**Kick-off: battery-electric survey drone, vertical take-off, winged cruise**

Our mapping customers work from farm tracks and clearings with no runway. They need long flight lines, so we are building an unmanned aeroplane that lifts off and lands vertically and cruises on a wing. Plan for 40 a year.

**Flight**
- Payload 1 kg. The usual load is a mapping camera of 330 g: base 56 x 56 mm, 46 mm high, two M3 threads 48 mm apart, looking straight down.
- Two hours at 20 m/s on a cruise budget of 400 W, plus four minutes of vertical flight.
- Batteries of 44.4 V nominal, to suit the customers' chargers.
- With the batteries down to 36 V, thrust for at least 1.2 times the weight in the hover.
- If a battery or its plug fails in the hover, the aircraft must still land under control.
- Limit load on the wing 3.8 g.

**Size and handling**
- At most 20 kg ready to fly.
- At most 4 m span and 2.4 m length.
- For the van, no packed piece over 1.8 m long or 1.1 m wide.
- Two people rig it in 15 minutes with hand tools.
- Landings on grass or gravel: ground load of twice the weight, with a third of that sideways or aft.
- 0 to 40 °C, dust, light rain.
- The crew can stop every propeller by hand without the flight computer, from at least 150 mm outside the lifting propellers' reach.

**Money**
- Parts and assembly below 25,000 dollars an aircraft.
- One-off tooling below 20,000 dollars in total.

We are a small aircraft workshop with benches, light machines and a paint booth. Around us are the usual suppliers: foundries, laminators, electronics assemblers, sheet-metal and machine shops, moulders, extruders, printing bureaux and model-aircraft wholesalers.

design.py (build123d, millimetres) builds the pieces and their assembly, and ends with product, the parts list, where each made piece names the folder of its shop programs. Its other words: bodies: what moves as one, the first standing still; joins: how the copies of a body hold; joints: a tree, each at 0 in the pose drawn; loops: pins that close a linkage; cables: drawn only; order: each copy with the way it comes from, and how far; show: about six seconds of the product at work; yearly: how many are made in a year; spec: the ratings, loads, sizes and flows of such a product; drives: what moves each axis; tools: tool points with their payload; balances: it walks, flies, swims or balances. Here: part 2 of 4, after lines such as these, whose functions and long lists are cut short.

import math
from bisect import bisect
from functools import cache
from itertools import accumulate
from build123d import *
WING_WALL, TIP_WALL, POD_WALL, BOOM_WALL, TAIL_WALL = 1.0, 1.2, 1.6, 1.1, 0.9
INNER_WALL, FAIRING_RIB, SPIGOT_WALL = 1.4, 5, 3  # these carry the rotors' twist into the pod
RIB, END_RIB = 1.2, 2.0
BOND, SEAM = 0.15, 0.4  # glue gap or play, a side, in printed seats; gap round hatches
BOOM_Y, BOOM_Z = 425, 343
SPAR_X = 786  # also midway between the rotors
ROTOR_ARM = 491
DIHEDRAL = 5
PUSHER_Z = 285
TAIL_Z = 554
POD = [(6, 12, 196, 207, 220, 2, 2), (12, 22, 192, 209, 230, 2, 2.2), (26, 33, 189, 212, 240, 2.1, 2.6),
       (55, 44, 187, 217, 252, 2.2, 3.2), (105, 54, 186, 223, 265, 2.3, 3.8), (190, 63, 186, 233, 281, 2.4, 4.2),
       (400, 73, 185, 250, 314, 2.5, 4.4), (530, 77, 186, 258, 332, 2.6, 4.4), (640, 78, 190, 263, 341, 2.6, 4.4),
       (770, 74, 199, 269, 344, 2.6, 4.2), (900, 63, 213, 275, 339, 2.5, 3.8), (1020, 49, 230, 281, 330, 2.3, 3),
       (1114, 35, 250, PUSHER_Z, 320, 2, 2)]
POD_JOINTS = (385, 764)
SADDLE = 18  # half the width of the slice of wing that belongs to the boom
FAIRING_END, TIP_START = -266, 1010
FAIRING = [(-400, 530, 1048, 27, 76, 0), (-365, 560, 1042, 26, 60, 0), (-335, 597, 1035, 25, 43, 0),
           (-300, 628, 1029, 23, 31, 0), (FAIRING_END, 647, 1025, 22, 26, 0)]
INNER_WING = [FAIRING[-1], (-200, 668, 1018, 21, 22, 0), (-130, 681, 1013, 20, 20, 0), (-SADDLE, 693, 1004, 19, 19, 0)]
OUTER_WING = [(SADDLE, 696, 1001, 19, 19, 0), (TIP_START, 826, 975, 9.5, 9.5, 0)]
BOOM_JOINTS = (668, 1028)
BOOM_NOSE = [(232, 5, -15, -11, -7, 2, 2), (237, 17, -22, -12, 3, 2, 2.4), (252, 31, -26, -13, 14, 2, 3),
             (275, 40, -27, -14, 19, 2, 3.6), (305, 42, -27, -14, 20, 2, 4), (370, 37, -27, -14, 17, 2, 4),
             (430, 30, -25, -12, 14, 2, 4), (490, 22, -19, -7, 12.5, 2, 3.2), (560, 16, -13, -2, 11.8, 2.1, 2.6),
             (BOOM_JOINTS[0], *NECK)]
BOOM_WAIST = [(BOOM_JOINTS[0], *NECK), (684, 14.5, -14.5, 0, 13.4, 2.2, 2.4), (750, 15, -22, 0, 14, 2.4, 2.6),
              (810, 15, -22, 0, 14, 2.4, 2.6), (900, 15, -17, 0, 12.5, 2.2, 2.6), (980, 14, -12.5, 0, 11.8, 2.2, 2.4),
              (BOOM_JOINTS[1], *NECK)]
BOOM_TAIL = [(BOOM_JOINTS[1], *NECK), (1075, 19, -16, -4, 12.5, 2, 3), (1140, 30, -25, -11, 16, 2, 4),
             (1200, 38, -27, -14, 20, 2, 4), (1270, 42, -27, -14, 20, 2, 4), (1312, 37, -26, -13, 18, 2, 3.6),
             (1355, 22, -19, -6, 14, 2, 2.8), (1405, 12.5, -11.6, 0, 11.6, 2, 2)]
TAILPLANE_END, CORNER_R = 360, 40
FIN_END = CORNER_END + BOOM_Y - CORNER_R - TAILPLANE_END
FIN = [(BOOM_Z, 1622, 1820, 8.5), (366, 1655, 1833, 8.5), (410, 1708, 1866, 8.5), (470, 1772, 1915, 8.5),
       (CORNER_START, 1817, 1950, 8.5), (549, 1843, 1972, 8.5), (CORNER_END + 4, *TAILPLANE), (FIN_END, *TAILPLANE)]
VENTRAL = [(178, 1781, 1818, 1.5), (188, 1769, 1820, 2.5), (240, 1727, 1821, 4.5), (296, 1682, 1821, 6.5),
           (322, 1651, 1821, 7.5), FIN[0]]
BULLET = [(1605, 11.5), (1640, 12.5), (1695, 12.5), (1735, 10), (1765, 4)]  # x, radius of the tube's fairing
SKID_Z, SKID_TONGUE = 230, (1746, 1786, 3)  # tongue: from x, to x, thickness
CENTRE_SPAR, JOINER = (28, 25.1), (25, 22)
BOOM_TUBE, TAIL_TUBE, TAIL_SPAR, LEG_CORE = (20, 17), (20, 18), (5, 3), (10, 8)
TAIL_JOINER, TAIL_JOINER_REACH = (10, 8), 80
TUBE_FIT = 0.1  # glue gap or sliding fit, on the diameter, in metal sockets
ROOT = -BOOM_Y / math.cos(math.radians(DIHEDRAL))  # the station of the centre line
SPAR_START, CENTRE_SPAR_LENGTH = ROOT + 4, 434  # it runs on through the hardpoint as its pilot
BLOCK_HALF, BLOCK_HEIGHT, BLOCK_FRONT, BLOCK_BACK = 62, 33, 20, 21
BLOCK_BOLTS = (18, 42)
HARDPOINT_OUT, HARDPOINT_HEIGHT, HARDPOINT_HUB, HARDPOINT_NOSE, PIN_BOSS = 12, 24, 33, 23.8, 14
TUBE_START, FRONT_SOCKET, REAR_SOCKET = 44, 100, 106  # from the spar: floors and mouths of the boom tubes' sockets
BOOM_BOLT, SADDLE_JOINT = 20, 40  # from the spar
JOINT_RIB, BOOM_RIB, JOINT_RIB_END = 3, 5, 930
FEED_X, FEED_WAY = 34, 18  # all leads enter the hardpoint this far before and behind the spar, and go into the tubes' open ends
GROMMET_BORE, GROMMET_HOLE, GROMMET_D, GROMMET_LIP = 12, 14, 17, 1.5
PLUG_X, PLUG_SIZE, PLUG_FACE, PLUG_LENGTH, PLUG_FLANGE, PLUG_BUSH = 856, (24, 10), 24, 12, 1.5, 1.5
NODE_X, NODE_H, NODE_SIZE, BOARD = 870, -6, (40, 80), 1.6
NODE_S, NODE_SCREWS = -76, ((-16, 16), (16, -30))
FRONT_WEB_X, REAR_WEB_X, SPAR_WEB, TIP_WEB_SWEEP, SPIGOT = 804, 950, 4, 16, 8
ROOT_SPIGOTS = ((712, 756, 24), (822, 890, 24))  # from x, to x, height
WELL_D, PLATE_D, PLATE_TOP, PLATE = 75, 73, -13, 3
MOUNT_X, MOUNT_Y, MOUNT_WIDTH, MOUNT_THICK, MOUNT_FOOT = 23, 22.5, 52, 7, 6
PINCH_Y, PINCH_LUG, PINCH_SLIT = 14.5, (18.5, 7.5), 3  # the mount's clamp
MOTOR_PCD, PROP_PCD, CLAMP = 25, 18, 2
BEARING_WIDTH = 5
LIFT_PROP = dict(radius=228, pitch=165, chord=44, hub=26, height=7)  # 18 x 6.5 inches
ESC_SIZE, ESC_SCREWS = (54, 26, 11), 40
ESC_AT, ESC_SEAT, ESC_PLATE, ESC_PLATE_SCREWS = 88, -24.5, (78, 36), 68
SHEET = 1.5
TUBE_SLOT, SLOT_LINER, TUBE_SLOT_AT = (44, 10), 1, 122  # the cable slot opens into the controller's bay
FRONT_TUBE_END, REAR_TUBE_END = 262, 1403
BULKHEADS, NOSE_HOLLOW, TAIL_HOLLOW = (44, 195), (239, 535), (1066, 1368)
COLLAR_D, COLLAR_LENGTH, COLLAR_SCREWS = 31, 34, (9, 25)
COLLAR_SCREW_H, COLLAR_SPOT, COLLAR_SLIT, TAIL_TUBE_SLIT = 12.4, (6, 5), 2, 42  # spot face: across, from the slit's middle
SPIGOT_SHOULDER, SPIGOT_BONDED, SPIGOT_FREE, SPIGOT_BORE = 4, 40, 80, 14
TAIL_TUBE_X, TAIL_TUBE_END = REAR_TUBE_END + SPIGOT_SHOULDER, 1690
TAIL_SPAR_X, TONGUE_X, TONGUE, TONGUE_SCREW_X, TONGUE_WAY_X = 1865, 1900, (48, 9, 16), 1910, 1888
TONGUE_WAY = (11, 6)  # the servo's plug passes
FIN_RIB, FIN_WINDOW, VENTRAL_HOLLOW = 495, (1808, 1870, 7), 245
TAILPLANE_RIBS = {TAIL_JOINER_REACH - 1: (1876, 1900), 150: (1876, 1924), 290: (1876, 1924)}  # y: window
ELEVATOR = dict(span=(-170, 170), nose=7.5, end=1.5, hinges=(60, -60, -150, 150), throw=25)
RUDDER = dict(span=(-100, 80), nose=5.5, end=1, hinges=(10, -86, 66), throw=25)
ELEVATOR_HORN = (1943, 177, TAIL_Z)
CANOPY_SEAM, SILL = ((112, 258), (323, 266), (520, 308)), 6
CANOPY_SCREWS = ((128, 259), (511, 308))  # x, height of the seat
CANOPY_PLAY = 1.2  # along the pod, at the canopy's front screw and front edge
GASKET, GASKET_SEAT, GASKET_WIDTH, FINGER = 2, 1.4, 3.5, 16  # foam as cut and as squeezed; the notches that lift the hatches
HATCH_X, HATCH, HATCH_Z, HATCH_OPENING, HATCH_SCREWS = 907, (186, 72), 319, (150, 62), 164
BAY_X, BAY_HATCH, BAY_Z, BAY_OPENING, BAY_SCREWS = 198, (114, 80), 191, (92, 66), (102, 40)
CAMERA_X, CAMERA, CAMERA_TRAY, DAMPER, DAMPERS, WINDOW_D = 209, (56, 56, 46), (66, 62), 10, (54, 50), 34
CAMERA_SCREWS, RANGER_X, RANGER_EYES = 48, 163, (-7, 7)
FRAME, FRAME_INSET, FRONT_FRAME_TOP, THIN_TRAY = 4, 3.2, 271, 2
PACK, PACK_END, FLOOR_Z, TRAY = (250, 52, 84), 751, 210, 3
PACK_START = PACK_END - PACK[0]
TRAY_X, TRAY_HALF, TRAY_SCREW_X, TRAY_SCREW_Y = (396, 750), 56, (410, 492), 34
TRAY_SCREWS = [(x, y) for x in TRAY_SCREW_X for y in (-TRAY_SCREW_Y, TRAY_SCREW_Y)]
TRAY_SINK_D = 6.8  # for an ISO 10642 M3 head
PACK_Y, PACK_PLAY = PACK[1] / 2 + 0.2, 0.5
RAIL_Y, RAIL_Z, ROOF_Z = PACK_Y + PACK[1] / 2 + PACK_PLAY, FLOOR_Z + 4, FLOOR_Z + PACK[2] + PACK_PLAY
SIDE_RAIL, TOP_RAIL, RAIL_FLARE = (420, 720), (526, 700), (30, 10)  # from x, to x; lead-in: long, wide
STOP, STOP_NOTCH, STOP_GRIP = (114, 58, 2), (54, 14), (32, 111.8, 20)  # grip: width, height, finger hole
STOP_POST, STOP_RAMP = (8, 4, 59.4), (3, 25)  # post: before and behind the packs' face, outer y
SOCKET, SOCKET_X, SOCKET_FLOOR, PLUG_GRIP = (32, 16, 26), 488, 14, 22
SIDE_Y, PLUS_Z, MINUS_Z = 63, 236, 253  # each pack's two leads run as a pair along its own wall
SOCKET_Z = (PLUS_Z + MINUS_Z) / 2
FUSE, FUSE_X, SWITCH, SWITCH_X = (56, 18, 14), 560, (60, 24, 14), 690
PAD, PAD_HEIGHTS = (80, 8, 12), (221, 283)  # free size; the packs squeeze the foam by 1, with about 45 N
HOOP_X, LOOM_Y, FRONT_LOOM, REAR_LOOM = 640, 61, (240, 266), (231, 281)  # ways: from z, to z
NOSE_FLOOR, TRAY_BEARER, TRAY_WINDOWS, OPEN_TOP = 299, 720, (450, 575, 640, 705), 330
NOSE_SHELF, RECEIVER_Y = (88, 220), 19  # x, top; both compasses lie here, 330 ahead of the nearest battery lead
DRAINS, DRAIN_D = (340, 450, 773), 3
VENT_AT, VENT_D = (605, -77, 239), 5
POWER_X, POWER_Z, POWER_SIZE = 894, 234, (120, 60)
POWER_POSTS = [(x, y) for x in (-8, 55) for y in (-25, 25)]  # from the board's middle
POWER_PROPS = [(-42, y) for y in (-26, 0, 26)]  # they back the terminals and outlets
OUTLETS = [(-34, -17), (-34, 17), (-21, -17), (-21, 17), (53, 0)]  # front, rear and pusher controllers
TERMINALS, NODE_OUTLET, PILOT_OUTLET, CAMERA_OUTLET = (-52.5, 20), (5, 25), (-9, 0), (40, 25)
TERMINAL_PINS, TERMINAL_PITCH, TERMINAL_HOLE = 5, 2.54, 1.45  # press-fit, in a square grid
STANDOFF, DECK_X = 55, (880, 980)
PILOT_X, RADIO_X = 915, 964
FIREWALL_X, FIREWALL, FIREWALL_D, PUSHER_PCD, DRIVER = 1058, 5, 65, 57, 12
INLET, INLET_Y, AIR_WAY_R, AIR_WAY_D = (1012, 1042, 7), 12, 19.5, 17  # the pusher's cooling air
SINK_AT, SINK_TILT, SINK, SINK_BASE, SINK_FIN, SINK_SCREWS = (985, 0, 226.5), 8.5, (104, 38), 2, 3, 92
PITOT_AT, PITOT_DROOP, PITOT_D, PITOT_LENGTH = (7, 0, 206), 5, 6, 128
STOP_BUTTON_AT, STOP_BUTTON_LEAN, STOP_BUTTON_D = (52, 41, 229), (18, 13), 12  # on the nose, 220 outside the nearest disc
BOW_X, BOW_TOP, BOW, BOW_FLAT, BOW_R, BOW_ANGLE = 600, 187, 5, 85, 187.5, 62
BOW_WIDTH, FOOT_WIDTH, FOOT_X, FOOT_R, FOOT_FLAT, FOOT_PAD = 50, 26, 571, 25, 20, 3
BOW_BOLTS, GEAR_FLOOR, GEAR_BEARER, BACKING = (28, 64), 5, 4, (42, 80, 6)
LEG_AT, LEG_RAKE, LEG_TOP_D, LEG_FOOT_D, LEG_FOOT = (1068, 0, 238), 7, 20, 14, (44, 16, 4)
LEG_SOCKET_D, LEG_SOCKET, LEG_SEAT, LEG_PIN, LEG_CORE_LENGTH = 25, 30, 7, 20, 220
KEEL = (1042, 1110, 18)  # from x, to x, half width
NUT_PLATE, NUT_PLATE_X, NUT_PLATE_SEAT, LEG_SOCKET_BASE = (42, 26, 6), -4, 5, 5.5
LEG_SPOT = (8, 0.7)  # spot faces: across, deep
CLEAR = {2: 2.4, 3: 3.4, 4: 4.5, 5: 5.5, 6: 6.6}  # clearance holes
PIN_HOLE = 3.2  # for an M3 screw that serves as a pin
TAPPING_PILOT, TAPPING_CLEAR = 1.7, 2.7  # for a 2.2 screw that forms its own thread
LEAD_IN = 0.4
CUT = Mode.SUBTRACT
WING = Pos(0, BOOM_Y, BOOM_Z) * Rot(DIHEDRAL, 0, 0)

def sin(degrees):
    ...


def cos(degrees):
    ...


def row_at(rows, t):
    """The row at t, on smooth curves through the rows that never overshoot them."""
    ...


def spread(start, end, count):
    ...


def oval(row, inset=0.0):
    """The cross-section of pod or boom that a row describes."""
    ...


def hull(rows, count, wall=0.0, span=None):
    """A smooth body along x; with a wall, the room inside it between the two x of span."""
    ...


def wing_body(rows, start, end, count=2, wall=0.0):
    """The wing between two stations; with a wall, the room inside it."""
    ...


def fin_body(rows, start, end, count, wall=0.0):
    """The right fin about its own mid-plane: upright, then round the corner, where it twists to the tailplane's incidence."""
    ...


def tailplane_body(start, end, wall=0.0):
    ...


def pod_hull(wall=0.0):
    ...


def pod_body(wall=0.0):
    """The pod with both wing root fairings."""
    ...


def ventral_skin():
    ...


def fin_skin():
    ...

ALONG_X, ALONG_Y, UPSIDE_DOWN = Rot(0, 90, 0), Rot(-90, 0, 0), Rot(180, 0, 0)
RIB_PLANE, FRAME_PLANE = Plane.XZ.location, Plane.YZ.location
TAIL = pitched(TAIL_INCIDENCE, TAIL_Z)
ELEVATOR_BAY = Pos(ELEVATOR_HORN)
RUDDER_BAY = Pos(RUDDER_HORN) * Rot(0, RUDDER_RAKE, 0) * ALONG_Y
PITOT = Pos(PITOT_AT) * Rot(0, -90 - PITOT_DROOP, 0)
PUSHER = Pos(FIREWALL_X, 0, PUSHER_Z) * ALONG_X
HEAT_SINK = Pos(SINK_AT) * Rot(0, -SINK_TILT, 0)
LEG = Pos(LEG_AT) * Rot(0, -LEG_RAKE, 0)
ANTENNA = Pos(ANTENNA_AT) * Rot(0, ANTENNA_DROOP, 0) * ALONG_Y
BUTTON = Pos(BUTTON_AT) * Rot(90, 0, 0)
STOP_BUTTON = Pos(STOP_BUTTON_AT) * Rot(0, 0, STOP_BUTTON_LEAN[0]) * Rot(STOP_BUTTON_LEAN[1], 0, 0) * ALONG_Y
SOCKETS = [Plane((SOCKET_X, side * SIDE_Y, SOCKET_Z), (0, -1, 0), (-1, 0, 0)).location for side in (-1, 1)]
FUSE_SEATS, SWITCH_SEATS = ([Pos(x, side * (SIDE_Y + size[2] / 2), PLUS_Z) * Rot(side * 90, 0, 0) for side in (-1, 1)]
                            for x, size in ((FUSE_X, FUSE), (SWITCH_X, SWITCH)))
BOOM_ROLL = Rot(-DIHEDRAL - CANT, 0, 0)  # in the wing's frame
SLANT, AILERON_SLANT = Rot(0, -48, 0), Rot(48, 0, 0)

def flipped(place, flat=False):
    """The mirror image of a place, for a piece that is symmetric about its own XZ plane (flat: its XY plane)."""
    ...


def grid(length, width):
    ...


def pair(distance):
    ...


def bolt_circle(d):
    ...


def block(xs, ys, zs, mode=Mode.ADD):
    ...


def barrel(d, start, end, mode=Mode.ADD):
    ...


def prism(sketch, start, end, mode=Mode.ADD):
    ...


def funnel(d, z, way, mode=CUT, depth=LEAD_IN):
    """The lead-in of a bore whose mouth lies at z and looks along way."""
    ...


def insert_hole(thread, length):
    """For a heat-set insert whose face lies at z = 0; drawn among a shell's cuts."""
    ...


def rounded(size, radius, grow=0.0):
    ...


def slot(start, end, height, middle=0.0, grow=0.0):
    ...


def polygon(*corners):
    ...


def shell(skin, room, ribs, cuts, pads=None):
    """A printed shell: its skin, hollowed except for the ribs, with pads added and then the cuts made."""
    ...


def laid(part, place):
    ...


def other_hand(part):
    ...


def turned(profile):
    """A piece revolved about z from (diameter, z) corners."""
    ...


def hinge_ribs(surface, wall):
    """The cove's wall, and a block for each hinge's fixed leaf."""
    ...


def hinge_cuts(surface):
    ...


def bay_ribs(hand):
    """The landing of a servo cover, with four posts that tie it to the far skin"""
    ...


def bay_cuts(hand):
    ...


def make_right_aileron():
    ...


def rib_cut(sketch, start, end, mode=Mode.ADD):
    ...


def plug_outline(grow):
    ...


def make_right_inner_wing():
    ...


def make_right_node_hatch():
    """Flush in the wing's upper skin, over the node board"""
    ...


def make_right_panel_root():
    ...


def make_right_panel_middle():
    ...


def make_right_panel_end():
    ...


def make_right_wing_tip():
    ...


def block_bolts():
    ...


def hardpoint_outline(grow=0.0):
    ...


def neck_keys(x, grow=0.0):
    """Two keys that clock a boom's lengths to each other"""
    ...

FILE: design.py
@cache
def boom_waist():
    """The boom's middle length, with its slice of wing."""
    rows, front, back = [INNER_WING[-1], OUTER_WING[0]], SPAR_X - SADDLE_JOINT + 3, SPAR_X + REAR_SOCKET
    with BuildPart() as skin:
        add(wing_body(rows, -SADDLE, SADDLE))
        with Locations(BOOM_ROLL):
            add(hull(BOOM_WAIST, 16))
            for x in BOOM_JOINTS:
                neck_keys(x)
    with BuildPart() as ribs:
        for xs in ((600, front), (back - PIN_BOSS - 4, back + 3), (960, 1100)):
            block(xs, (-30, 30), (-30, 30))
        for ys in ((-30, 5 - SADDLE), (HARDPOINT_OUT - 1, 30)):
            block((front, back), ys, (-30, 30))
    with BuildPart() as cuts:
        with Locations(ALONG_X):
            barrel(BOOM_TUBE[0] + 2 * BOND, 600, 1100)
            barrel(HARDPOINT_NOSE + BOND, SPAR_X - FRONT_SOCKET - 0.5, SPAR_X)
        with Locations(Pos(SPAR_X, 0, 0) * ALONG_Y):
            half = HARDPOINT_HEIGHT / 2 + BOND
            prism(hardpoint_outline(BOND), -SADDLE - 1, HARDPOINT_OUT)
            block((REAR_SOCKET - PIN_BOSS - BOND, REAR_SOCKET + BOND), (-half, half), (0, SADDLE + 1))
            barrel(JOINER[0] + 0.6, 0, SADDLE + 1)
            funnel(JOINER[0] + 0.6, SADDLE, 1, Mode.ADD, 0.8)
            with Locations(pair(2 * BOOM_BOLT)):
                barrel(9.5, 0, SADDLE + 1)
        rib_cut(plug_outline(BOND), 0, SADDLE + 1)
        rib_cut(plug_outline(PLUG_FLANGE + BOND), 0, HARDPOINT_OUT + PLUG_FLANGE + 0.1)
        rib_cut(slot(SPAR_X + FEED_X - 5, PLUG_X, 8), 0, SADDLE - 1.5)  # way for the socket's leads
    room = wing_body(rows, END_RIB - SADDLE, SADDLE - END_RIB, wall=BOOM_WALL)
    return shell(skin.part, room, ribs, cuts)


def waist_length(keep):
    with BuildPart() as length:
        add(boom_waist())
        split(bisect_by=Plane.YZ.offset(SPAR_X - SADDLE_JOINT), keep=keep)
    return length.part


def make_right_boom_saddle():
    """It takes the hardpoint from inboard."""
    return waist_length(Keep.TOP)


def make_right_saddle_nose():
    """It slides over the hardpoint's nose, and its square end clocks it."""
    return waist_length(Keep.BOTTOM)


def boom_swelling(rows, span, way, tube):
    """A boom length about its motor's axis: motor well, controller bay and bore. The wing lies towards way."""
    motor_x = SPAR_X - way * ROTOR_ARM
    home = Pos(-motor_x, 0, 0)
    with BuildPart() as ribs:
        barrel(WELL_D + 2.4, -40, PLATE_TOP + 1.5)
        for d in BULKHEADS:
            block((way * d - 1, way * d + 1), (-50, 50), (-40, 40))
        with Locations(Pos(way * BULKHEADS[0], 0, 0) * ALONG_X):
            barrel(BOOM_TUBE[0] + 3, -5, 5)
        with Locations((way * ESC_AT, 0, ESC_SEAT)):
            prism(rounded(ESC_PLATE, 6, 1.5), -10, 1.5)
            with Locations(pair(ESC_PLATE_SCREWS)):
                barrel(8, 0, 5)
    with BuildPart() as cuts:
        with Locations(home * ALONG_X):
            barrel(BOOM_TUBE[0] + 2 * BOND, *tube)
        neck_keys(BOOM_JOINTS[way < 0] - motor_x, BOND)
        barrel(WELL_D, -40, PLATE_TOP)
        x, y = MOUNT_X + MOUNT_THICK / 2 + BOND, MOUNT_WIDTH / 2 + BOND
        block((-x, x), (-y, y), (-20, PLATE_TOP + 2))
        with Locations(Pos(way * (BULKHEADS[0] - 3), 0, ESC_SEAT + 6) * FRAME_PLANE):  # way for the phase leads
            prism(slot(-13, 13, 6.5), -8, 6)
        with Locations((way * ESC_AT, 0, ESC_SEAT)):
            prism(rounded(ESC_PLATE, 6, 0.3), -10, 0)
            prism(rounded(ESC_SIZE, 1, 1), -1, 2)
            with Locations([Pos(p) * UPSIDE_DOWN for p in pair(ESC_PLATE_SCREWS)]):
                insert_hole(3, 4)
        with Locations([Pos(way * BULKHEADS[1], y, -6) * ALONG_X for y in (-14, 14)]):  # powder ways
            barrel(6, -2, 2)
    return shell(home * hull(rows, 30), home * hull(rows, 24, BOOM_WALL, span), ribs, cuts)


def make_boom_nose():
    return laid(boom_swelling(BOOM_NOSE, NOSE_HOLLOW, 1, (FRONT_TUBE_END - 1, 700)), SLANT)


def make_boom_tail():
    return boom_swelling(BOOM_TAIL, TAIL_HOLLOW, -1, (1000, 1420))


def make_motor_plate():
    """Spreads the motor's heat and carries it under the two mounts"""
    with BuildPart() as plate:
        with BuildSketch():
            Circle(PLATE_D / 2)
            Circle(6, mode=CUT)
            with Locations(bolt_circle(MOTOR_PCD) + grid(2 * MOUNT_X, 2 * MOUNT_Y)):
                Circle(CLEAR[3] / 2, mode=CUT)
            with PolarLocations(23, 4):
                Circle(8, mode=CUT)
            with Locations((-MOUNT_X, PINCH_Y), (MOUNT_X, PINCH_Y)):  # for the pinch screws' heads
                Circle(3.1, mode=CUT)
        extrude(amount=-PLATE)
    return plate.part


def motor_mount_outline():
    radius, foot = -PLATE_TOP - 0.5, PLATE_TOP + MOUNT_FOOT
    with BuildSketch() as outline:
        Circle(radius)
        with Locations((0, PLATE_TOP + MOUNT_FOOT / 2)):
            Rectangle(MOUNT_WIDTH, MOUNT_FOOT)
        with Locations((0, foot)):
            Rectangle(PINCH_LUG[0], PINCH_LUG[1] - foot, align=Align.MIN)
        corners = ((-radius, foot), (PINCH_LUG[0], foot), (radius, PINCH_LUG[1]))
        fillet([outline.vertices().sort_by_distance(corner)[0] for corner in corners], 4.5)
        Circle((BOOM_TUBE[0] + TUBE_FIT) / 2, mode=CUT)
    return outline.sketch


def make_motor_mount():
    """A slit clamp on the boom tube, two to a motor"""
    with BuildPart() as mount:
        prism(motor_mount_outline(), -MOUNT_THICK / 2, MOUNT_THICK / 2)
        for side in (-1, 1):
            funnel(BOOM_TUBE[0] + TUBE_FIT, side * MOUNT_THICK / 2, side)
        block((0, MOUNT_WIDTH), (-PINCH_SLIT / 2, PINCH_SLIT / 2), (-MOUNT_THICK, MOUNT_THICK), CUT)
        with Locations([Pos(p) * ALONG_Y for p in pair(2 * MOUNT_Y)]):
            barrel(3, PLATE_TOP, 0, CUT)  # M3
        with Locations(Pos(PINCH_Y, 0) * ALONG_Y):
            barrel(CLEAR[3], PLATE_TOP, 0, CUT)
            barrel(3, 0, PINCH_LUG[1] + 1, CUT)  # M3
    return mount.part


def make_propeller_clamp():
    with BuildPart() as clamp:
        with BuildSketch():
            Circle(LIFT_PROP["hub"] / 2)
            with Locations(pair(PROP_PCD)):
                Circle(CLEAR[3] / 2, mode=CUT)
        extrude(amount=CLAMP)
    return clamp.part


def make_controller_plate():
    """Closes the controller's bay, and cools it in the rotor's inflow"""
    with BuildPart() as plate:
        with BuildSketch():
            RectangleRounded(*ESC_PLATE, 6)
            with Locations(pair(ESC_PLATE_SCREWS)):
                Circle(CLEAR[3] / 2, mode=CUT)
            with Locations(pair(ESC_SCREWS)):
                Circle(CLEAR[2] / 2, mode=CUT)
        extrude(amount=-SHEET)
    return plate.part


# ======================================================================== tail
def tail_spigot_profile():
    bonded, free, end = BOOM_TUBE[1] - TUBE_FIT, TAIL_TUBE[1] - TUBE_FIT, SPIGOT_SHOULDER + SPIGOT_FREE
    return [(SPIGOT_BORE, -SPIGOT_BONDED), (bonded - 1, -SPIGOT_BONDED), (bonded, 1 - SPIGOT_BONDED), (bonded, 0),
            (BOOM_TUBE[0], 0), (BOOM_TUBE[0], SPIGOT_SHOULDER), (free, SPIGOT_SHOULDER), (free, end - 1), (free - 1, end),
            (SPIGOT_BORE, end)]


def make_tail_spigot():
    """Bonded in the boom tube; the tail tube slides over it"""
    return turned(tail_spigot_profile())


def tail_collar_profile():
    bore, d, length = BOOM_TUBE[0] + TUBE_FIT, COLLAR_D, COLLAR_LENGTH
    return [(bore, 0.5), (bore + 1, 0), (d - 5, 0), (d, 3), (d, length - 3), (d - 5, length), (bore + 1, length), (bore, length - 0.5)]


def collar_screws():
    """The seats of the two pinch screws, across the top of the collar."""
    return [Pos(-COLLAR_SCREW_H, COLLAR_SPOT[1], z) * ALONG_Y for z in COLLAR_SCREWS]


def make_tail_collar():
    """A slit collar that clamps the tail tube's slit end on the spigot."""
    with BuildPart() as collar:
        add(turned(tail_collar_profile()))
        block((-COLLAR_D, 0), (-COLLAR_SLIT / 2, COLLAR_SLIT / 2), (0, COLLAR_LENGTH), CUT)
        with Locations(collar_screws()):
            barrel(COLLAR_SPOT[0], 0, COLLAR_D, CUT)
            barrel(PIN_HOLE, -COLLAR_SPOT[1], 0, CUT)
            barrel(3, -COLLAR_D, -COLLAR_SPOT[1], CUT)  # M3
    return collar.part


def tongue_way():
    return slot(TONGUE_WAY_X - TONGUE_WAY[0] / 2, TONGUE_WAY_X + TONGUE_WAY[0] / 2, TONGUE_WAY[1], TAIL_Z)


def tongue_outline(grow=0.0):
    return slot(TONGUE_X - TONGUE[0] / 2, TONGUE_X + TONGUE[0] / 2, TONGUE[1], TAIL_Z, grow)


@cache
def make_right_fin():
    end = TAILPLANE_END - BOOM_Y
    with BuildPart() as ribs:
        block((1600, TAIL_TUBE_END + 2), (-20, 20), (BOOM_Z - 11.5, BOOM_Z + 11.5))
        with Locations(RUDDER_BAY):
            hinge_ribs(RUDDER, TAIL_WALL)
            block((RUDDER["nose"], 60), (RUDDER["span"][0] - 15, RUDDER["span"][0]), (-20, 20))  # solid above the rudder
            bay_ribs(1)
    with BuildPart() as cuts:
        with Locations(RUDDER_BAY):
            hinge_cuts(RUDDER)
            bay_cuts(1)
        with Locations(Pos(0, 0, BOOM_Z) * ALONG_X):
            barrel(TAIL_TUBE[0] + 2 * BOND, 1600, TAIL_TUBE_END)
            funnel(TAIL_TUBE[0] + 2 * BOND, BULLET[0][0], -1, Mode.ADD)
            barrel(12, TAIL_TUBE_END, 1745)
        prism(slot(*FIN_WINDOW), FIN_RIB - 1, FIN_RIB + 3)
        block((1700, 1900), (-20, 20), (0, SKID_Z))
        prism(slot(*SKID_TONGUE, grow=BOND), SKID_Z, SKID_Z + SPIGOT + 0.5)
        with Locations(TAIL):
            rib_cut(tongue_outline(BOND), end - 1, end + TONGUE[2] + 0.5)
            with Locations(Pos(TAIL_SPAR_X, end, TAIL_Z) * ALONG_Y):
                barrel(TAIL_SPAR[0] + 0.3, -1, TONGUE[2] + 0.5)
            rib_cut(tongue_way(), end, end + 24)
            with Locations((TONGUE_SCREW_X, end + TONGUE[2] / 2, TAIL_Z)):
                barrel(CLEAR[3], -12, 0)
                barrel(6.5, -12, -6.5)
    room = [fin_body(VENTRAL, VENTRAL_HOLLOW, BOOM_Z - 1, 10, WING_WALL), fin_body(FIN, BOOM_Z + 1, FIN_RIB, 13, WING_WALL),
            fin_body(FIN, FIN_RIB + RIB, FIN_END - 20, 9, POD_WALL)]  # the tail is carried by its corners
    return shell(fin_skin(), room, ribs, cuts)


def make_fin_skid():
    """The ventral fin's solid tip; parted from it to suit the printer's room"""
    with BuildPart() as skid:
        add(ventral_skin())
        split(bisect_by=Plane.XY.offset(SKID_Z), keep=Keep.BOTTOM)
        prism(slot(*SKID_TONGUE), SKID_Z, SKID_Z + SPIGOT)
        chamfer(skid.faces().sort_by(Axis.Z)[-1].edges(), LEAD_IN)
    return skid.part


@cache
def make_right_tailplane():
    with BuildPart() as ribs:
        for y in TAILPLANE_RIBS:
            block((1800, 2000), (y - 1, y + 1), (TAIL_Z - 20, TAIL_Z + 20))
        with Locations(ELEVATOR_BAY):
            hinge_ribs(ELEVATOR, TAIL_WALL)
            bay_ribs(1)
        for ys in ((0, 6), (TAILPLANE_END - 12, TAILPLANE_END)):
            block((ELEVATOR_HORN[0], 2000), ys, (TAIL_Z - 20, TAIL_Z + 20))
    with BuildPart() as pads:
        rib_cut(tongue_outline(), TAILPLANE_END, TAILPLANE_END + TONGUE[2])
        chamfer(pads.faces().sort_by(Axis.Y)[-1].edges(), 0.8)
    with BuildPart() as cuts:
        with Locations(ELEVATOR_BAY):
            hinge_cuts(ELEVATOR)
            bay_cuts(1)
        for y, window in TAILPLANE_RIBS.items():
            rib_cut(slot(*window, 9, TAIL_Z), y - 2, y + 2)
        with Locations(Pos(TAIL_SPAR_X, 0, TAIL_Z) * ALONG_Y):
            barrel(TAIL_SPAR[0] + 2 * BOND, -1, TAILPLANE_END + 1)
        with Locations(Pos(TONGUE_SCREW_X, 0, TAIL_Z) * ALONG_Y):
            barrel(TAIL_JOINER[0] + 2 * BOND, -1, TAIL_JOINER_REACH + 1)
        rib_cut(tongue_way(), TAILPLANE_END - 4, TAILPLANE_END + TONGUE[2] + 1)
        with Locations(Pos(TONGUE_SCREW_X, TAILPLANE_END + TONGUE[2] / 2, TAIL_Z - TONGUE[1] / 2) * UPSIDE_DOWN):
            insert_hole(3, 6)
    room = tailplane_body(END_RIB, TAILPLANE_END - END_RIB, TAIL_WALL)
    return shell(tailplane_body(0, TAILPLANE_END), room, ribs, cuts, pads)


# ======================================================================== left-hand shells
def make_left_aileron():
    return other_hand(make_right_aileron())


def make_left_inner_wing():
    return other_hand(make_right_inner_wing())


def make_left_node_hatch():
    return other_hand(make_right_node_hatch())


def make_left_panel_root():
    return other_hand(make_right_panel_root())


def make_left_panel_middle():
    return other_hand(make_right_panel_middle())


def make_left_panel_end():
    return other_hand(make_right_panel_end())


def make_left_wing_tip():
    return other_hand(make_right_wing_tip())


def make_left_boom_saddle():
    return other_hand(make_right_boom_saddle())


def make_left_saddle_nose():
    return other_hand(make_right_saddle_nose())


def make_left_fin():
    return other_hand(make_right_fin())


def make_left_tailplane():
    return other_hand(make_right_tailplane())


# ======================================================================== pod
def pod_outline(x, inset):
    """The pod's section at x in a frame's plane."""
    with BuildSketch() as outline:
        add((Pos(x, 0, 0) * FRAME_PLANE).inverse() * Face(oval(row_at(POD, x), inset)))
    return outline.sketch


def frame_outline(x, grow=0.0):
    """The front frame ends under the canopy's sill; the main frame fills the section."""
    with BuildSketch() as outline:
        add(pod_outline(x, FRAME_INSET - grow))
        if x == POD_JOINTS[0]:
            Rectangle(200, 2 * (FRONT_FRAME_TOP + grow), mode=Mode.INTERSECT)
    return outline.sketch


def loom_ways(heights, y=LOOM_Y):
    low, high = heights
    with BuildSketch() as ways:
        with Locations([(side * y, (low + high) / 2) for side in (-1, 1)]):
            SlotOverall(high - low, 8, rotation=90)
    return ways.sketch


def drains():
    with Locations([(x, 0, row_at(POD, x)[2]) for x in DRAINS]):
        barrel(DRAIN_D, -2, POD_WALL + 2)


def pack_way(top, grow=0.0):
    """The opening through which the two packs slide."""
    with BuildSketch() as way:
        with Locations((0, (FLOOR_Z - TRAY + top) / 2)):
            add(rounded((2 * PACK[1] + 4, top - FLOOR_Z + TRAY), 3.5, grow))
    return way.sketch


def pod_length(start, end, wall=0.0):
    with BuildPart() as length:
        add(pod_body(wall) if end > FAIRING[0][1] else pod_hull(wall))
        block((start, end), (-300, 300), (0, 500), Mode.INTERSECT)
    return length.part


def canopy_zone(grow=0.0):
    (front, low), (x, z), (back, high) = CANOPY_SEAM
    seam = [(front - grow, low - grow), (x, z - grow), (back + grow, high - grow)]
    with BuildPart() as zone:
        with BuildSketch(Plane.XZ):
            with BuildLine():
                ThreePointArc(*seam)
                Polyline(seam[2], (back + grow, 400), (front - grow, 400), seam[0])
            make_face()
        extrude(amount=100, both=True)
    return zone.part


@cache
def canopy_opening():
    """What the sill leaves open, seen from above."""
    seam, edge = Edge.make_three_point_arc(*CANOPY_SEAM), []
    (front, _), _, (back, _) = CANOPY_SEAM
    for x in spread(CANOPY_SCREWS[0][0] + 8, CANOPY_SCREWS[1][0] - 8, 9):
        _, half, _, mid, top, power, _ = row_at(POD, x)
        z = (seam @ ((x - front) / (back - front))).Y + 2
        edge.append((x, half * (1 - ((z - mid) / (top - mid)) ** power) ** (1 / power) - SILL))
    other = [(x, -y) for x, y in edge]
    with BuildSketch() as opening:
        with BuildLine():
            Spline(*edge)
            Spline(*other)
            Line(edge[0], other[0])
            Line(edge[-1], other[-1])
        make_face()
    return opening.sketch


def sill():
    add(canopy_zone(2))
    prism(canopy_opening(), 200, 420, CUT)

def make_pod_nose():
    joint, (screw_x, screw_z), (shelf_x, shelf_z) = POD_JOINTS[0], CANOPY_SCREWS[0], NOSE_SHELF
    with BuildPart() as ribs:
        sill()
        block((shelf_x - 18, shelf_x + 18), (-80, 80), (shelf_z - 2, shelf_z))
        with Locations((BAY_X, 0, BAY_Z)):
            prism(rounded(BAY_HATCH, 14, 2), -12, 2)
            with Locations(grid(*BAY_SCREWS)):
                barrel(8, 0, 5)
        block((NOSE_FLOOR, NOSE_FLOOR + RIB), (-80, 80), (170, FLOOR_Z - TRAY))
    with BuildPart() as cuts:
        add(canopy_zone())
        with Locations((screw_x, 0, screw_z)):
            barrel(9, -9, 0, CUT)
            insert_hole(3, 6)
        with Locations(PITOT):
            barrel(PITOT_D + 2 * BOND, -30, 0)
            barrel(14, 0, 5)
        with Locations(STOP_BUTTON):
            barrel(STOP_BUTTON_D + 0.4, -6, 1)
            barrel(STOP_BUTTON_D + 5, 0, 3)
        drains()
        with Locations((BAY_X, 0, BAY_Z)):
            prism(rounded(BAY_HATCH, 14, SEAM), -12, 0)
            prism(rounded(BAY_OPENING, 3), -1, 3)
            with Locations([Pos(p) * UPSIDE_DOWN for p in grid(*BAY_SCREWS)]):
                insert_hole(3, 4)
        with Locations(Pos(joint, 0, 0) * FRAME_PLANE):
            prism(frame_outline(joint, BOND), -FRAME / 2, 1)
            prism(pack_way(OPEN_TOP, 0.5), -5, 0)
            prism(loom_ways(FRONT_LOOM), -5, 0)
    with BuildPart() as pads:
        with Locations((screw_x, 0, screw_z)):
            barrel(10, -9, 0.5)
        with Locations(STOP_BUTTON):
            barrel(STOP_BUTTON_D + 7, -4, 0)
    return shell(pod_length(0, joint), pod_length(0, joint - FRAME, POD_WALL), ribs, cuts, pads)


def main_joint_cuts():
    """The main frame's rebate, the flange's opening, and ways for the front motors' feeds."""
    with Locations(Pos(POD_JOINTS[1], 0, 0) * FRAME_PLANE):
        prism(frame_outline(POD_JOINTS[1], BOND), -FRAME / 2, FRAME / 2)
        prism(pod_outline(POD_JOINTS[1], 9), -5, 5)
        for span in ((78, 112), (-112, -78)):
            prism(slot(*span, 18, 296), -5, 5)


def root_spigot(span, grow, reach):
    for place in (WING, flipped(WING)):
        side = 1 if place is WING else -1
        with Locations(place * Pos(0, side * FAIRING_END, 0)):
            rib_cut(slot(*span, grow=grow), *sorted((-side * reach, side * (SPIGOT + reach - 1))))


def pack_guides():
    """Flared rails beside and above the packs, and a post with two webs for each end of the stop"""
    (length, flare), (before, behind, outer) = RAIL_FLARE, STOP_POST
    post = (PACK_START - before, PACK_START + behind)
    for side in (-1, 1):
        start, end = SIDE_RAIL
        edge = [(start, 90), (start, RAIL_Y + flare), (start + length, RAIL_Y), (end, RAIL_Y), (end, 90)]
        prism(polygon(*((x, side * y) for x, y in edge)), RAIL_Z - POD_WALL, RAIL_Z)
        start, end = TOP_RAIL
        rail = polygon((start, 360), (start, ROOF_Z + flare), (start + length, ROOF_Z), (end, ROOF_Z), (end, 360))
        rib_cut(rail, side * PACK_Y - POD_WALL / 2, side * PACK_Y + POD_WALL / 2)
        block(post, (side * (RAIL_Y + PACK_PLAY), side * outer), (RAIL_Z - 1, OPEN_TOP))
        for z in (REAR_LOOM[0] - 3, REAR_LOOM[1] + 3):
            block(post, (side * (outer - 1), side * 90), (z - 1, z + 1))


def stop_slots():
    """The stop drops in here; their ramps push it and the packs aft against the pads."""
    front, back, knee = PACK_START - STOP[2], PACK_START + 1, RAIL_Z + STOP[1]
    mouth = front - STOP_RAMP[0]
    way = polygon((front, RAIL_Z), (back, RAIL_Z), (back, OPEN_TOP), (mouth, OPEN_TOP), (mouth, knee + STOP_RAMP[1]), (front, knee))
    rib_cut(way, -STOP[0] / 2 - SEAM, STOP[0] / 2 + SEAM)


def make_pod_middle():
    (front, back), (screw_x, screw_z), under_tray = POD_JOINTS, CANOPY_SCREWS[1], FLOOR_Z - TRAY
    posts = [(x, y, under_tray) for x, y in TRAY_SCREWS]
    with BuildPart() as ribs:
        sill()
        pack_guides()
        block((HOOP_X - 1.2, HOOP_X + 1.2), (-200, 200), (170, 360))
        for x in (*TRAY_SCREW_X, TRAY_BEARER):
            block((x - 0.8, x + 0.8), (-90, 90), (170, under_tray))
        for x, _ in pair(BOW_WIDTH + GEAR_BEARER + 2):  # they lead the landing load into the pod's sides
            block((BOW_X + x - GEAR_BEARER / 2, BOW_X + x + GEAR_BEARER / 2), (-90, 90), (170, under_tray))
        for side in (-1, 1):  # cradles for the battery sockets
            block((SOCKET_X - SOCKET[2] + 2, PACK_START - STOP_POST[0] + 1), (side * (SIDE_Y - SOCKET[1] / 2 - 1.5), side * 90),
                  (SOCKET_Z - SOCKET[0] / 2 - 2, SOCKET_Z + SOCKET[0] / 2 + 2))
        for seats, size in ((FUSE_SEATS, FUSE), (SWITCH_SEATS, SWITCH)):
            with Locations(seats):
                prism(rounded(size, 6, -3), -15, 0)
        with Locations(posts):
            barrel(9, -30, 0)
    with BuildPart() as pads:
        with Locations((screw_x, 0, screw_z)):
            barrel(10, -9, 0.5)
        with Locations((BOW_X, 0, BOW_TOP)):
            prism(rounded((BOW_WIDTH + 4, 96), 6), 0, GEAR_FLOOR + 2)
        root_spigot(ROOT_SPIGOTS[0], 0, 1)
    with BuildPart() as cuts:
        add(canopy_zone())
        with Locations((screw_x, 0, screw_z)):
            barrel(9, -9, 0, CUT)
            insert_hole(3, 6)
        with Locations(posts):
            insert_hole(3, 6)
        with Locations(SOCKETS):
            x, y = SOCKET[1] / 2 + BOND, SOCKET[0] / 2 + BOND
            block((-x, x), (-y, y), (0, SOCKET[2]))
            block((2 - x, x - 2), (2 - y, y - 2), (-3, 0))
        for side in (-1, 1):
            block((SOCKET_X, PACK_START), (side * STOP_POST[2], side * (SIDE_Y + SOCKET[1] / 2)), (PLUS_Z - 4.5, MINUS_Z + 4.5))
        stop_slots()
        drains()
        with Locations(Pos(VENT_AT) * ALONG_Y):
            barrel(VENT_D, -3, 5)
        with Locations(Pos(front, 0, 0) * FRAME_PLANE):
            prism(frame_outline(front, BOND), -1, FRAME / 2)
            prism(pack_way(OPEN_TOP, 0.5), 0, 5)
            prism(loom_ways(FRONT_LOOM), 0, 5)
        with Locations(Pos(HOOP_X, 0, 0) * FRAME_PLANE):
            prism(pack_way(ROOF_Z), -2, 2)
            prism(loom_ways(REAR_LOOM, SIDE_Y), -2, 2)
        block((HOOP_X - 2, HOOP_X + 2), (-TRAY_HALF - 0.3, TRAY_HALF + 0.3), (under_tray, FLOOR_Z + 0.2))
        block((front - 1, front + 5), (-TRAY_HALF - 0.3, TRAY_HALF + 0.3), (under_tray - 0.2, FLOOR_Z + 0.2))
        with Locations((BOW_X, 0, BOW_TOP)):
            prism(rounded(BACKING, 5, BOND), GEAR_FLOOR, GEAR_FLOOR + 3)
            with Locations(grid(*BOW_BOLTS)):
                barrel(CLEAR[4], -1, GEAR_FLOOR + 1)
        main_joint_cuts()
        root_spigot(ROOT_SPIGOTS[0], -SPIGOT_WALL, FAIRING_RIB + 2)
    return shell(pod_length(front, back), pod_length(front + FRAME, back - FRAME, POD_WALL), ribs, cuts, pads)


def gasket_outline(grow=0.0):
    with BuildSketch() as outline:
        add(rounded(HATCH, 18, grow))
        add(rounded(HATCH, 18, -GASKET_WIDTH - grow), mode=CUT)
    return outline.sketch


def make_avionics_gasket():
    with BuildPart() as gasket:
        prism(gasket_outline(), 0, GASKET)
    return gasket.part


def nut_plate_outline(grow=0.0, longer=0.0):
    """In the leg's frame; longer adds to its front end."""
    with BuildSketch() as outline:
        with Locations((NUT_PLATE_X - longer / 2, 0)):
            add(rounded((NUT_PLATE[0] + longer, NUT_PLATE[1]), 9, grow))
    return outline.sketch


def make_pod_tail():
    joint, seat = POD_JOINTS[1], FIREWALL_X - FIREWALL
    posts = [(POWER_X + x, y, POWER_Z) for x, y in POWER_POSTS]
    with BuildPart() as ribs:
        block((seat - 2.5, FIREWALL_X), (-90, 90), (200, 360))
        block(KEEL[:2], (-KEEL[2], KEEL[2]), (200, PUSHER_Z - FIREWALL_D / 2 - 0.5))
        with Locations((HATCH_X, 0, HATCH_Z)):
            prism(rounded(HATCH, 18, SEAM + POD_WALL), -2, 40)
            prism(gasket_outline(SEAM + POD_WALL), -GASKET_SEAT - POD_WALL, 0)
            with Locations((HATCH[0] / 2, 0)):
                barrel(FINGER + 2 * POD_WALL, 2, 40)
            with Locations(pair(HATCH_SCREWS)):
                barrel(9, -7, 0)
        with Locations(posts + [(POWER_X + x, y, POWER_Z) for x, y in POWER_PROPS]):
            barrel(8, -35, 0)
        with Locations(HEAT_SINK):
            prism(rounded(SINK, 6, 1.7), -10, 2)
            with Locations(pair(SINK_SCREWS)):
                barrel(8, 0, 5)
        for place in (WING, flipped(WING) * UPSIDE_DOWN):
            with Locations(place * Pos(SPAR_X, FAIRING_END, 0) * ALONG_Y):
                barrel(CENTRE_SPAR[0] + 3.5, -14, 0)
    with BuildPart() as pads:
        root_spigot(ROOT_SPIGOTS[1], 0, 1)
        with Locations(LEG):
            barrel(LEG_SOCKET_D + 3.5, -3, 11)
            prism(nut_plate_outline(2.5, -12), NUT_PLATE_SEAT - 3, 11)
        with Locations(ANTENNA, flipped(ANTENNA)):
            barrel(14, -4.5, 0)
        with Locations(BUTTON):
            barrel(14, -4, 0)
    with BuildPart() as cuts:
        main_joint_cuts()
        root_spigot(ROOT_SPIGOTS[1], -SPIGOT_WALL, FAIRING_RIB + 2)
        for place in (WING, flipped(WING) * UPSIDE_DOWN):
            with Locations(place * Pos(SPAR_X, FAIRING_END, 0) * ALONG_Y):
                barrel(CENTRE_SPAR[0] + 2 * BOND, -15, 1)
                funnel(CENTRE_SPAR[0] + 2 * BOND, 0, 1, Mode.ADD)
            with Locations(place):  # the spar block passes the flange
                block((joint, joint + 6), (ROOT - 3, ROOT + BLOCK_HALF + 0.5), (-BLOCK_HEIGHT / 2 - 0.5, BLOCK_HEIGHT / 2 + 0.5))
        with Locations(PUSHER):
            barrel(FIREWALL_D + 2 * BOND, -FIREWALL, 80)
            barrel(FIREWALL_D - 4, -FIREWALL - 3, 0)
            block((-40, -FIREWALL_D / 2 + 2.5), (-3.85, 3.85), (-FIREWALL - 3, -0.5), CUT)  # the firewall's key stays
        with Locations((HATCH_X, 0, HATCH_Z)):
            prism(rounded(HATCH, 18, SEAM), 0, 40)
            prism(gasket_outline(SEAM), -GASKET_SEAT, 1)
            prism(rounded(HATCH_OPENING, 3), -4, 1)
            with Locations((HATCH[0] / 2, 0)):
                barrel(FINGER, 4, 40)
            with Locations(pair(HATCH_SCREWS)):
                insert_hole(3, 6)
        with Locations(posts):
            insert_hole(3, 6)
        with Locations(HEAT_SINK):
            prism(rounded(SINK, 6, 0.3), -10, 0)
            prism(rounded(ESC_SIZE, 1, 1), -1, 3)
            with Locations([Pos(p) * UPSIDE_DOWN for p in pair(SINK_SCREWS)]):
                insert_hole(3, 4)
        with Locations(LEG):
            barrel(LEG_SOCKET_D + 0.3, -4, NUT_PLATE_SEAT + 1)
            funnel(LEG_SOCKET_D + 0.3, -3, -1, Mode.ADD)
            prism(nut_plate_outline(BOND, 30), NUT_PLATE_SEAT, NUT_PLATE_SEAT + NUT_PLATE[2] + BOND)
            barrel(8, NUT_PLATE_SEAT, 20)
        drains()
        for y in (-INLET_Y, INLET_Y):
            prism(slot(*INLET, y), PUSHER_Z + 25, 360)
        with Locations(ANTENNA, flipped(ANTENNA)):
            barrel(6.7, -6, 1)  # SMA bulkhead
        with Locations(BUTTON):
            barrel(7.4, -6, 1)
            barrel(13, 0, 3)
    return shell(pod_length(joint, 1200), pod_length(joint + FRAME, 1200, POD_WALL), ribs, cuts, pads)


def make_canopy():
    front = CANOPY_SEAM[0][0] + SEAM + CANOPY_PLAY

    def wells(d, start, end):
        """The rear well locates the canopy; the front one is a slot."""
        (front_x, front_z), (rear_x, rear_z) = CANOPY_SCREWS
        prism(slot(front_x - d / 2 - CANOPY_PLAY, front_x + d / 2 + CANOPY_PLAY, d), front_z + start, front_z + end)
        with Locations((rear_x, 0, rear_z)):
            barrel(d, start, end)

    with BuildPart() as skin:
        add(pod_hull())
        add(canopy_zone(-SEAM), mode=Mode.INTERSECT)
        block((0, front), (-90, 90), (170, 390), CUT)
    with BuildPart() as ribs:  # the rim and the screw wells
        block((0, 600), (-90, 90), (170, 390))
        add(canopy_zone(-SEAM - POD_WALL), mode=CUT)
        prism(canopy_opening(), 240, 420, CUT)
        block((0, front + POD_WALL), (-90, 90), (170, 390))
        wells(12.5, -9, 40)
    with BuildPart() as cuts:
        wells(9.4, -9, 0)
        wells(CLEAR[3], 0, 3)
        wells(7, 3, 40)
    return laid(shell(skin.part, pod_length(100, 528, POD_WALL), ribs, cuts), SLANT)


def make_avionics_hatch():
    """Over the autopilot and the power board"""
    home = Pos(-HATCH_X, 0, -HATCH_Z)
    with BuildPart() as skin:
        add(home * pod_body())
        prism(rounded(HATCH, 18), 0, 40, Mode.INTERSECT)
    with BuildPart() as room:
        add(home * pod_hull(POD_WALL))
        prism(rounded(HATCH, 18, -POD_WALL), -1, 40, Mode.INTERSECT)
    with BuildPart() as ribs:
        with Locations(pair(HATCH_SCREWS)):
            barrel(10, -2, 40)
        block((HATCH[0] / 2 - 4.5, HATCH[0]), (-8, 8), (4, 40))
    with BuildPart() as cuts:
        block((HATCH[0] / 2 - 2.5, HATCH[0]), (-6, 6), (6, 10))  # nail notch
        with Locations(pair(HATCH_SCREWS)):
            barrel(CLEAR[3], -1, 3)
            barrel(7, 3, 40)
    return shell(skin.part, room.part, ribs, cuts)


def make_payload_hatch():
    """Flush with the belly; camera and rangefinder come out with it"""
    with BuildPart() as hatch:
        add(Pos(-BAY_X, 0, -BAY_Z) * pod_hull())
        prism(rounded(BAY_HATCH, 14), -12, 0, Mode.INTERSECT)
        with Locations(grid(*BAY_SCREWS)):
            barrel(CLEAR[3], -12, 0, CUT)
            barrel(6.5, -12, -2, CUT)
        with Locations((CAMERA_X - BAY_X, 0)):
            barrel(WINDOW_D - 6, -12, 0, CUT)
            barrel(WINDOW_D + 1, -2, 0, CUT)
            with Locations(grid(*DAMPERS)):
                barrel(8.2, -1, 0, CUT)
        with Locations([(RANGER_X - BAY_X, y) for y in RANGER_EYES]):
            barrel(8.3, -12, 0, CUT)
    return hatch.part


def make_front_frame():
    """Lies half in each pod length and lines them up"""
    with BuildPart() as frame:
        with BuildSketch():
            add(frame_outline(POD_JOINTS[0]))
            add(pack_way(OPEN_TOP), mode=CUT)
            add(loom_ways(FRONT_LOOM), mode=CUT)
        extrude(amount=FRAME / 2, both=True)
    return frame.part


def make_main_frame():
    """Hangs the pod from the spar block and stops the packs"""
    with BuildPart() as frame:
        with BuildSketch():
            add(frame_outline(POD_JOINTS[1]))
            add(loom_ways(REAR_LOOM), mode=CUT)
            with Locations((0, sum(PAD_HEIGHTS) / 2)):
                RectangleRounded(84, 44, 10, mode=CUT)
            with Locations((0, BOOM_Z + ROOT * sin(DIHEDRAL))):
                with Locations(block_bolts()):
                    Circle(CLEAR[5] / 2, mode=CUT)
        extrude(amount=FRAME / 2, both=True)
    return frame.part


def make_battery_tray():
    """The packs slide aft on it"""
    front, back = TRAY_X
    edge = [(front, TRAY_HALF), (HOOP_X + 20, TRAY_HALF), (back, TRAY_HALF - 12)]
    with BuildPart() as tray:
        with BuildSketch() as outline:
            Polygon(*[(x, -y) for x, y in edge], *edge[::-1], align=None)
            fillet(outline.vertices(), 5)
            with Locations([(x, y) for x in TRAY_WINDOWS for y in (-23, 23)]):
                RectangleRounded(50, 28, 8, mode=CUT)
        extrude(amount=-TRAY)
        with Locations(TRAY_SCREWS):
            CounterSinkHole(CLEAR[3] / 2, TRAY_SINK_D / 2, counter_sink_angle=90)
    return tray.part


def make_battery_stop():
    """A gate that drops in ahead of the packs, astride their leads; the canopy keeps it down"""
    (width, height, thick), (grip, top, finger), standing = STOP, STOP_GRIP, (Align.CENTER, Align.MIN)
    with BuildPart() as stop:
        with BuildSketch() as outline:
            Rectangle(width, height, align=standing)
            Rectangle(grip, top, align=standing)
            Rectangle(*STOP_NOTCH, align=standing, mode=CUT)
            fillet(outline.vertices(), 3)
            with Locations((0, top - grip / 2)):
                Circle(finger / 2, mode=CUT)
        extrude(amount=-thick)
    return stop.part


def make_battery_pad():
    with BuildPart() as pad:
        prism(rounded(PAD, 3), 0, PAD[2])
    return pad.part


def make_avionics_tray():
    with BuildPart() as tray:
        with BuildSketch():
            with Locations((sum(DECK_X) / 2 - POWER_X, 0)):
                RectangleRounded(DECK_X[1] - DECK_X[0], POWER_SIZE[1], 4)
            with Locations(POWER_POSTS):
                Circle(CLEAR[3] / 2, mode=CUT)
            with Locations((PILOT_X - POWER_X, 0)):
                RectangleRounded(24, 20, 5, mode=CUT)
        extrude(amount=THIN_TRAY)
    return tray.part


def make_camera_tray():
    with BuildPart() as tray:
        with BuildSketch():
            RectangleRounded(*CAMERA_TRAY, 5)
            Circle(18.5, mode=CUT)
            with Locations(pair(CAMERA_SCREWS)):
                Circle(CLEAR[3] / 2, mode=CUT)
        extrude(amount=THIN_TRAY)
    return tray.part


def make_firewall():
    """Thrust presses it on its shoulder in the pod, and a key takes the torque"""
    with BuildPart() as wall:
        with BuildSketch():
            Circle(FIREWALL_D / 2)
            Circle(20, mode=CUT)
            with PolarLocations(AIR_WAY_R, 3, -90, 270):
                Circle(AIR_WAY_D / 2, mode=CUT)
            with Locations(bolt_circle(PUSHER_PCD)):
                Circle(1.5, mode=CUT)  # M3
            with Locations((-FIREWALL_D / 2, 0)):
                SlotOverall(14, 8, mode=CUT)
        extrude(amount=-FIREWALL)
    return wall.part


def sink_grooves():
    """Middle and width of the grooves between the heat sink's fins; the screws lie in the widest."""
    return [(0, 8), *[(side * y, 3.5) for side in (-1, 1) for y in (7.25, 12.25)], (-18, 5), (18, 5)]


def make_heat_sink():
    with BuildPart() as sink:
        prism(rounded(SINK, 6), -SINK_BASE - SINK_FIN, 0)
        for y, width in sink_grooves():
            block((-SINK[0], SINK[0]), (y - width / 2, y + width / 2), (-SINK_BASE - SINK_FIN, -SINK_BASE), CUT)
        for screws, thread in ((SINK_SCREWS, 3), (ESC_SCREWS, 2)):
            with Locations(pair(screws)):
                barrel(CLEAR[thread], -SINK_BASE, 0, CUT)
    return sink.part


def make_power_board():
    with BuildPart() as board:
        with BuildSketch():
            RectangleRounded(*POWER_SIZE, 3)
            with Locations(POWER_POSTS):
                Circle(PIN_HOLE / 2, mode=CUT)
            with Locations(OUTLETS):
                with Locations((0, -3.6), (0, 3.6)):  # XT60 contacts
                    Circle(2.25, mode=CUT)
            with Locations([(TERMINALS[0], side * TERMINALS[1]) for side in (-1, 1)]):
                with GridLocations(TERMINAL_PITCH, TERMINAL_PITCH, TERMINAL_PINS, TERMINAL_PINS):
                    Circle(TERMINAL_HOLE / 2, mode=CUT)
        extrude(amount=BOARD)
    return board.part


def make_node_board():
    with BuildPart() as board:
        prism(rounded(NODE_SIZE, 1), 0, BOARD)
        with Locations(*NODE_SCREWS):
            barrel(TAPPING_CLEAR, 0, BOARD, CUT)
    return board.part


# ======================================================================== landing gear
def bow_straight():
    """The length of the leg between the arch and the foot's bend."""
    return (BOW_TOP - BOW - FOOT_PAD - (BOW_R + FOOT_R + BOW) * (1 - cos(BOW_ANGLE))) / sin(BOW_ANGLE)


def bow_line():
    """Along the middle of the bow's thickness, right half: shoulder, knee, ankle, heel and toe."""
    shoulder = Vector(BOW_FLAT, BOW_TOP - BOW / 2)
    turn = Vector(sin(BOW_ANGLE), cos(BOW_ANGLE) - 1)
    knee = shoulder + turn * (BOW_R + BOW / 2)
    ankle = knee + Vector(cos(BOW_ANGLE), -sin(BOW_ANGLE)) * bow_straight()
    heel = ankle + turn * (FOOT_R + BOW / 2)
    return shoulder, knee, ankle, heel, heel + (FOOT_FLAT, 0)


def make_gear_bow():
    shoulder, knee, ankle, heel, toe = bow_line()
    up, out = Vector(0, BOW / 2), Vector(sin(BOW_ANGLE), cos(BOW_ANGLE)) * BOW / 2
    radius = BOW_R + BOW / 2
    arch = radius * math.radians(BOW_ANGLE)
    taper = arch + bow_straight()
    stations = [(shoulder - (BOW_FLAT + 1, 0), 0, 0)]
    stations += [(shoulder + Vector(sin(a), cos(a) - 1) * radius, a, arch * a / BOW_ANGLE / taper) for a in spread(0, BOW_ANGLE, 9)]
    stations += [(ankle, BOW_ANGLE, 1), (heel, 0, 1), (toe + (1, 0), 0, 1)]
    with BuildPart() as bow:
        with BuildSketch(Plane.YZ):
            with BuildLine():
                for way in (1, -1):
                    Line(Vector(0, shoulder.Y) + up * way, shoulder + up * way)
                    TangentArc(shoulder + up * way, knee + out * way, tangent=(1, 0))
                    Line(knee + out * way, ankle + out * way)
                    TangentArc(heel + up * way, ankle + out * way, tangent=(-1, 0))
                    Line(heel + up * way, toe + up * way)
                Line(toe - up, toe + up)
                Line((0, BOW_TOP - BOW), (0, BOW_TOP))
            make_face()
        extrude(amount=BOW_WIDTH + 10, both=True)
        for point, angle, share in stations:
            origin = ((FOOT_X - BOW_X) * share, point.X, point.Y)
            with BuildSketch(Plane(origin, (1, 0, 0), (0, cos(angle), -sin(angle)))):
                Rectangle(BOW_WIDTH + (FOOT_WIDTH - BOW_WIDTH) * share, 4 * BOW)
        loft(ruled=True, mode=Mode.INTERSECT)
        mirror(about=Plane.XZ)
        with Locations(grid(*BOW_BOLTS)):
            barrel(CLEAR[4], BOW_TOP - BOW, BOW_TOP, CUT)
    return bow.part


def make_backing_plate():
    with BuildPart() as plate:
        with BuildSketch():
            RectangleRounded(*BACKING[:2], 5)
            RectangleRounded(26, 46, 6, mode=CUT)
            with Locations(grid(*BOW_BOLTS)):
                Circle(2, mode=CUT)  # M4
        extrude(amount=BACKING[2])
    return plate.part


def make_nut_plate():
    """Bonded in a closed slot of the keel, into which it spreads the leg's moment; the socket is screwed straight to it"""
    with BuildPart() as plate:
        prism(nut_plate_outline(), 0, NUT_PLATE[2])
        barrel(6, 0, NUT_PLATE[2], CUT)  # M6
    return plate.part


def leg_socket_profile():
    d, bore, base, floor = LEG_SOCKET_D, LEG_TOP_D + 0.2, -NUT_PLATE_SEAT, LEG_SOCKET_BASE - NUT_PLATE_SEAT
    return [(CLEAR[6], base), (d - 1, base), (d, base + 0.5), (d, LEG_SOCKET - 1), (d - 1, LEG_SOCKET), (bore + 1, LEG_SOCKET),
            (bore, LEG_SOCKET - 0.5), (bore, LEG_SEAT), (12, LEG_SEAT), (12, floor), (CLEAR[6], floor)]


def make_leg_socket():
    with BuildPart() as socket:
        add(turned(leg_socket_profile()))
        with Locations(Pos(0, 0, LEG_PIN) * ALONG_Y):
            barrel(PIN_HOLE, -15, 15, CUT)
        with Locations([Pos(0, 0, LEG_PIN) * Rot(turn, 0, 0) for turn in (-90, 90)]):
            barrel(LEG_SPOT[0], LEG_SOCKET_D / 2 - LEG_SPOT[1], 15, CUT)
    return socket.part


def make_rear_leg():
    """A tapered strut with its foot, bonded over a carbon core."""
    length = LEG_AT[2] / cos(LEG_RAKE)
    with BuildPart() as leg:
        add(turned([(0, 2 - length), (LEG_FOOT_D, 2 - length), (LEG_TOP_D, -60), (LEG_TOP_D, -LEG_SEAT - 1),
                    (LEG_TOP_D - 2, -LEG_SEAT), (0, -LEG_SEAT)]))
        with Locations(Pos(0, 0, -length) * Rot(0, LEG_RAKE, 0) * Pos(4, 0, 0)):
            prism(rounded(LEG_FOOT, 7), 0, LEG_FOOT[2])
        barrel(LEG_CORE[0] + 2 * BOND, -LEG_SEAT - LEG_CORE_LENGTH, 0, CUT)
        with Locations(Pos(0, 0, -LEG_PIN) * ALONG_Y):
            barrel(PIN_HOLE, -15, 15, CUT)
    return leg.part


# ======================================================================== bought units
def make_tube(size, length, holes=(), hole_d=CLEAR[5], slots=()):
    """A carbon tube along z, cut, drilled and slotted to order: cross holes along x, cable slots on the +x side."""
    with BuildPart() as tube:
        with BuildSketch():
            Circle(size[0] / 2)
            Circle(size[1] / 2, mode=CUT)
        extrude(amount=length)
        chamfer(tube.edges().filter_by(GeomType.CIRCLE).group_by(SortBy.RADIUS)[-1], 0.3)
        for z in holes:
            with Locations(Pos(0, 0, z) * ALONG_X):
                barrel(hole_d, -size[0], size[0], CUT)
        for z in slots:
            with Locations(Pos(0, 0, z) * ALONG_X):
                prism(tube_slot(SLOT_LINER), 0, size[0], CUT)
    return tube.part


def tube_slot(grow=0.0):
    return slot(-TUBE_SLOT[0] / 2, TUBE_SLOT[0] / 2, TUBE_SLOT[1], grow=grow)


def make_slot_liner():
    """Grommet strip round a boom tube's cable slot, drawn without its lips"""
    with BuildPart() as liner:
        add(make_ring(BOOM_TUBE[1], BOOM_TUBE[0], -TUBE_SLOT[0], TUBE_SLOT[0]).rotate(Axis.Z, 180))
        with Locations(ALONG_X):
            prism(tube_slot(SLOT_LINER - 0.02), 0, BOOM_TUBE[0], Mode.INTERSECT)
            prism(tube_slot(), 0, BOOM_TUBE[0], CUT)
    return liner.part


def make_grommet():
    half = BOOM_RIB / 2
    side = [(GROMMET_HOLE, half), (GROMMET_D, half), (GROMMET_D - 1, half + GROMMET_LIP), (GROMMET_BORE + 2, half + GROMMET_LIP),
            (GROMMET_BORE, half)]
    return turned(side + [(d, -z) for d, z in side[::-1]])


def make_boom_tube(end):
    return make_tube(BOOM_TUBE, abs(end - SPAR_X) - TUBE_START, slots=[ROTOR_ARM - TUBE_SLOT_AT - TUBE_START])


def make_centre_spar():
    with BuildPart() as spar:
        add(make_tube(CENTRE_SPAR, CENTRE_SPAR_LENGTH, [r + ROOT - SPAR_START for r in BLOCK_BOLTS]))
        funnel(CENTRE_SPAR[1], CENTRE_SPAR_LENGTH, 1, depth=0.6)
    return spar.part


def make_tail_tube():
    with BuildPart() as tube:
        add(make_tube(TAIL_TUBE, TAIL_TUBE_END - TAIL_TUBE_X))
        with Locations(ALONG_X):
            prism(slot(-TAIL_TUBE_SLIT, TAIL_TUBE_SLIT, COLLAR_SLIT), -TAIL_TUBE[0], 0, CUT)
    return tube.part


def bearing_places(motor):
    return 1.5, motor["length"] - 6 - BEARING_WIDTH
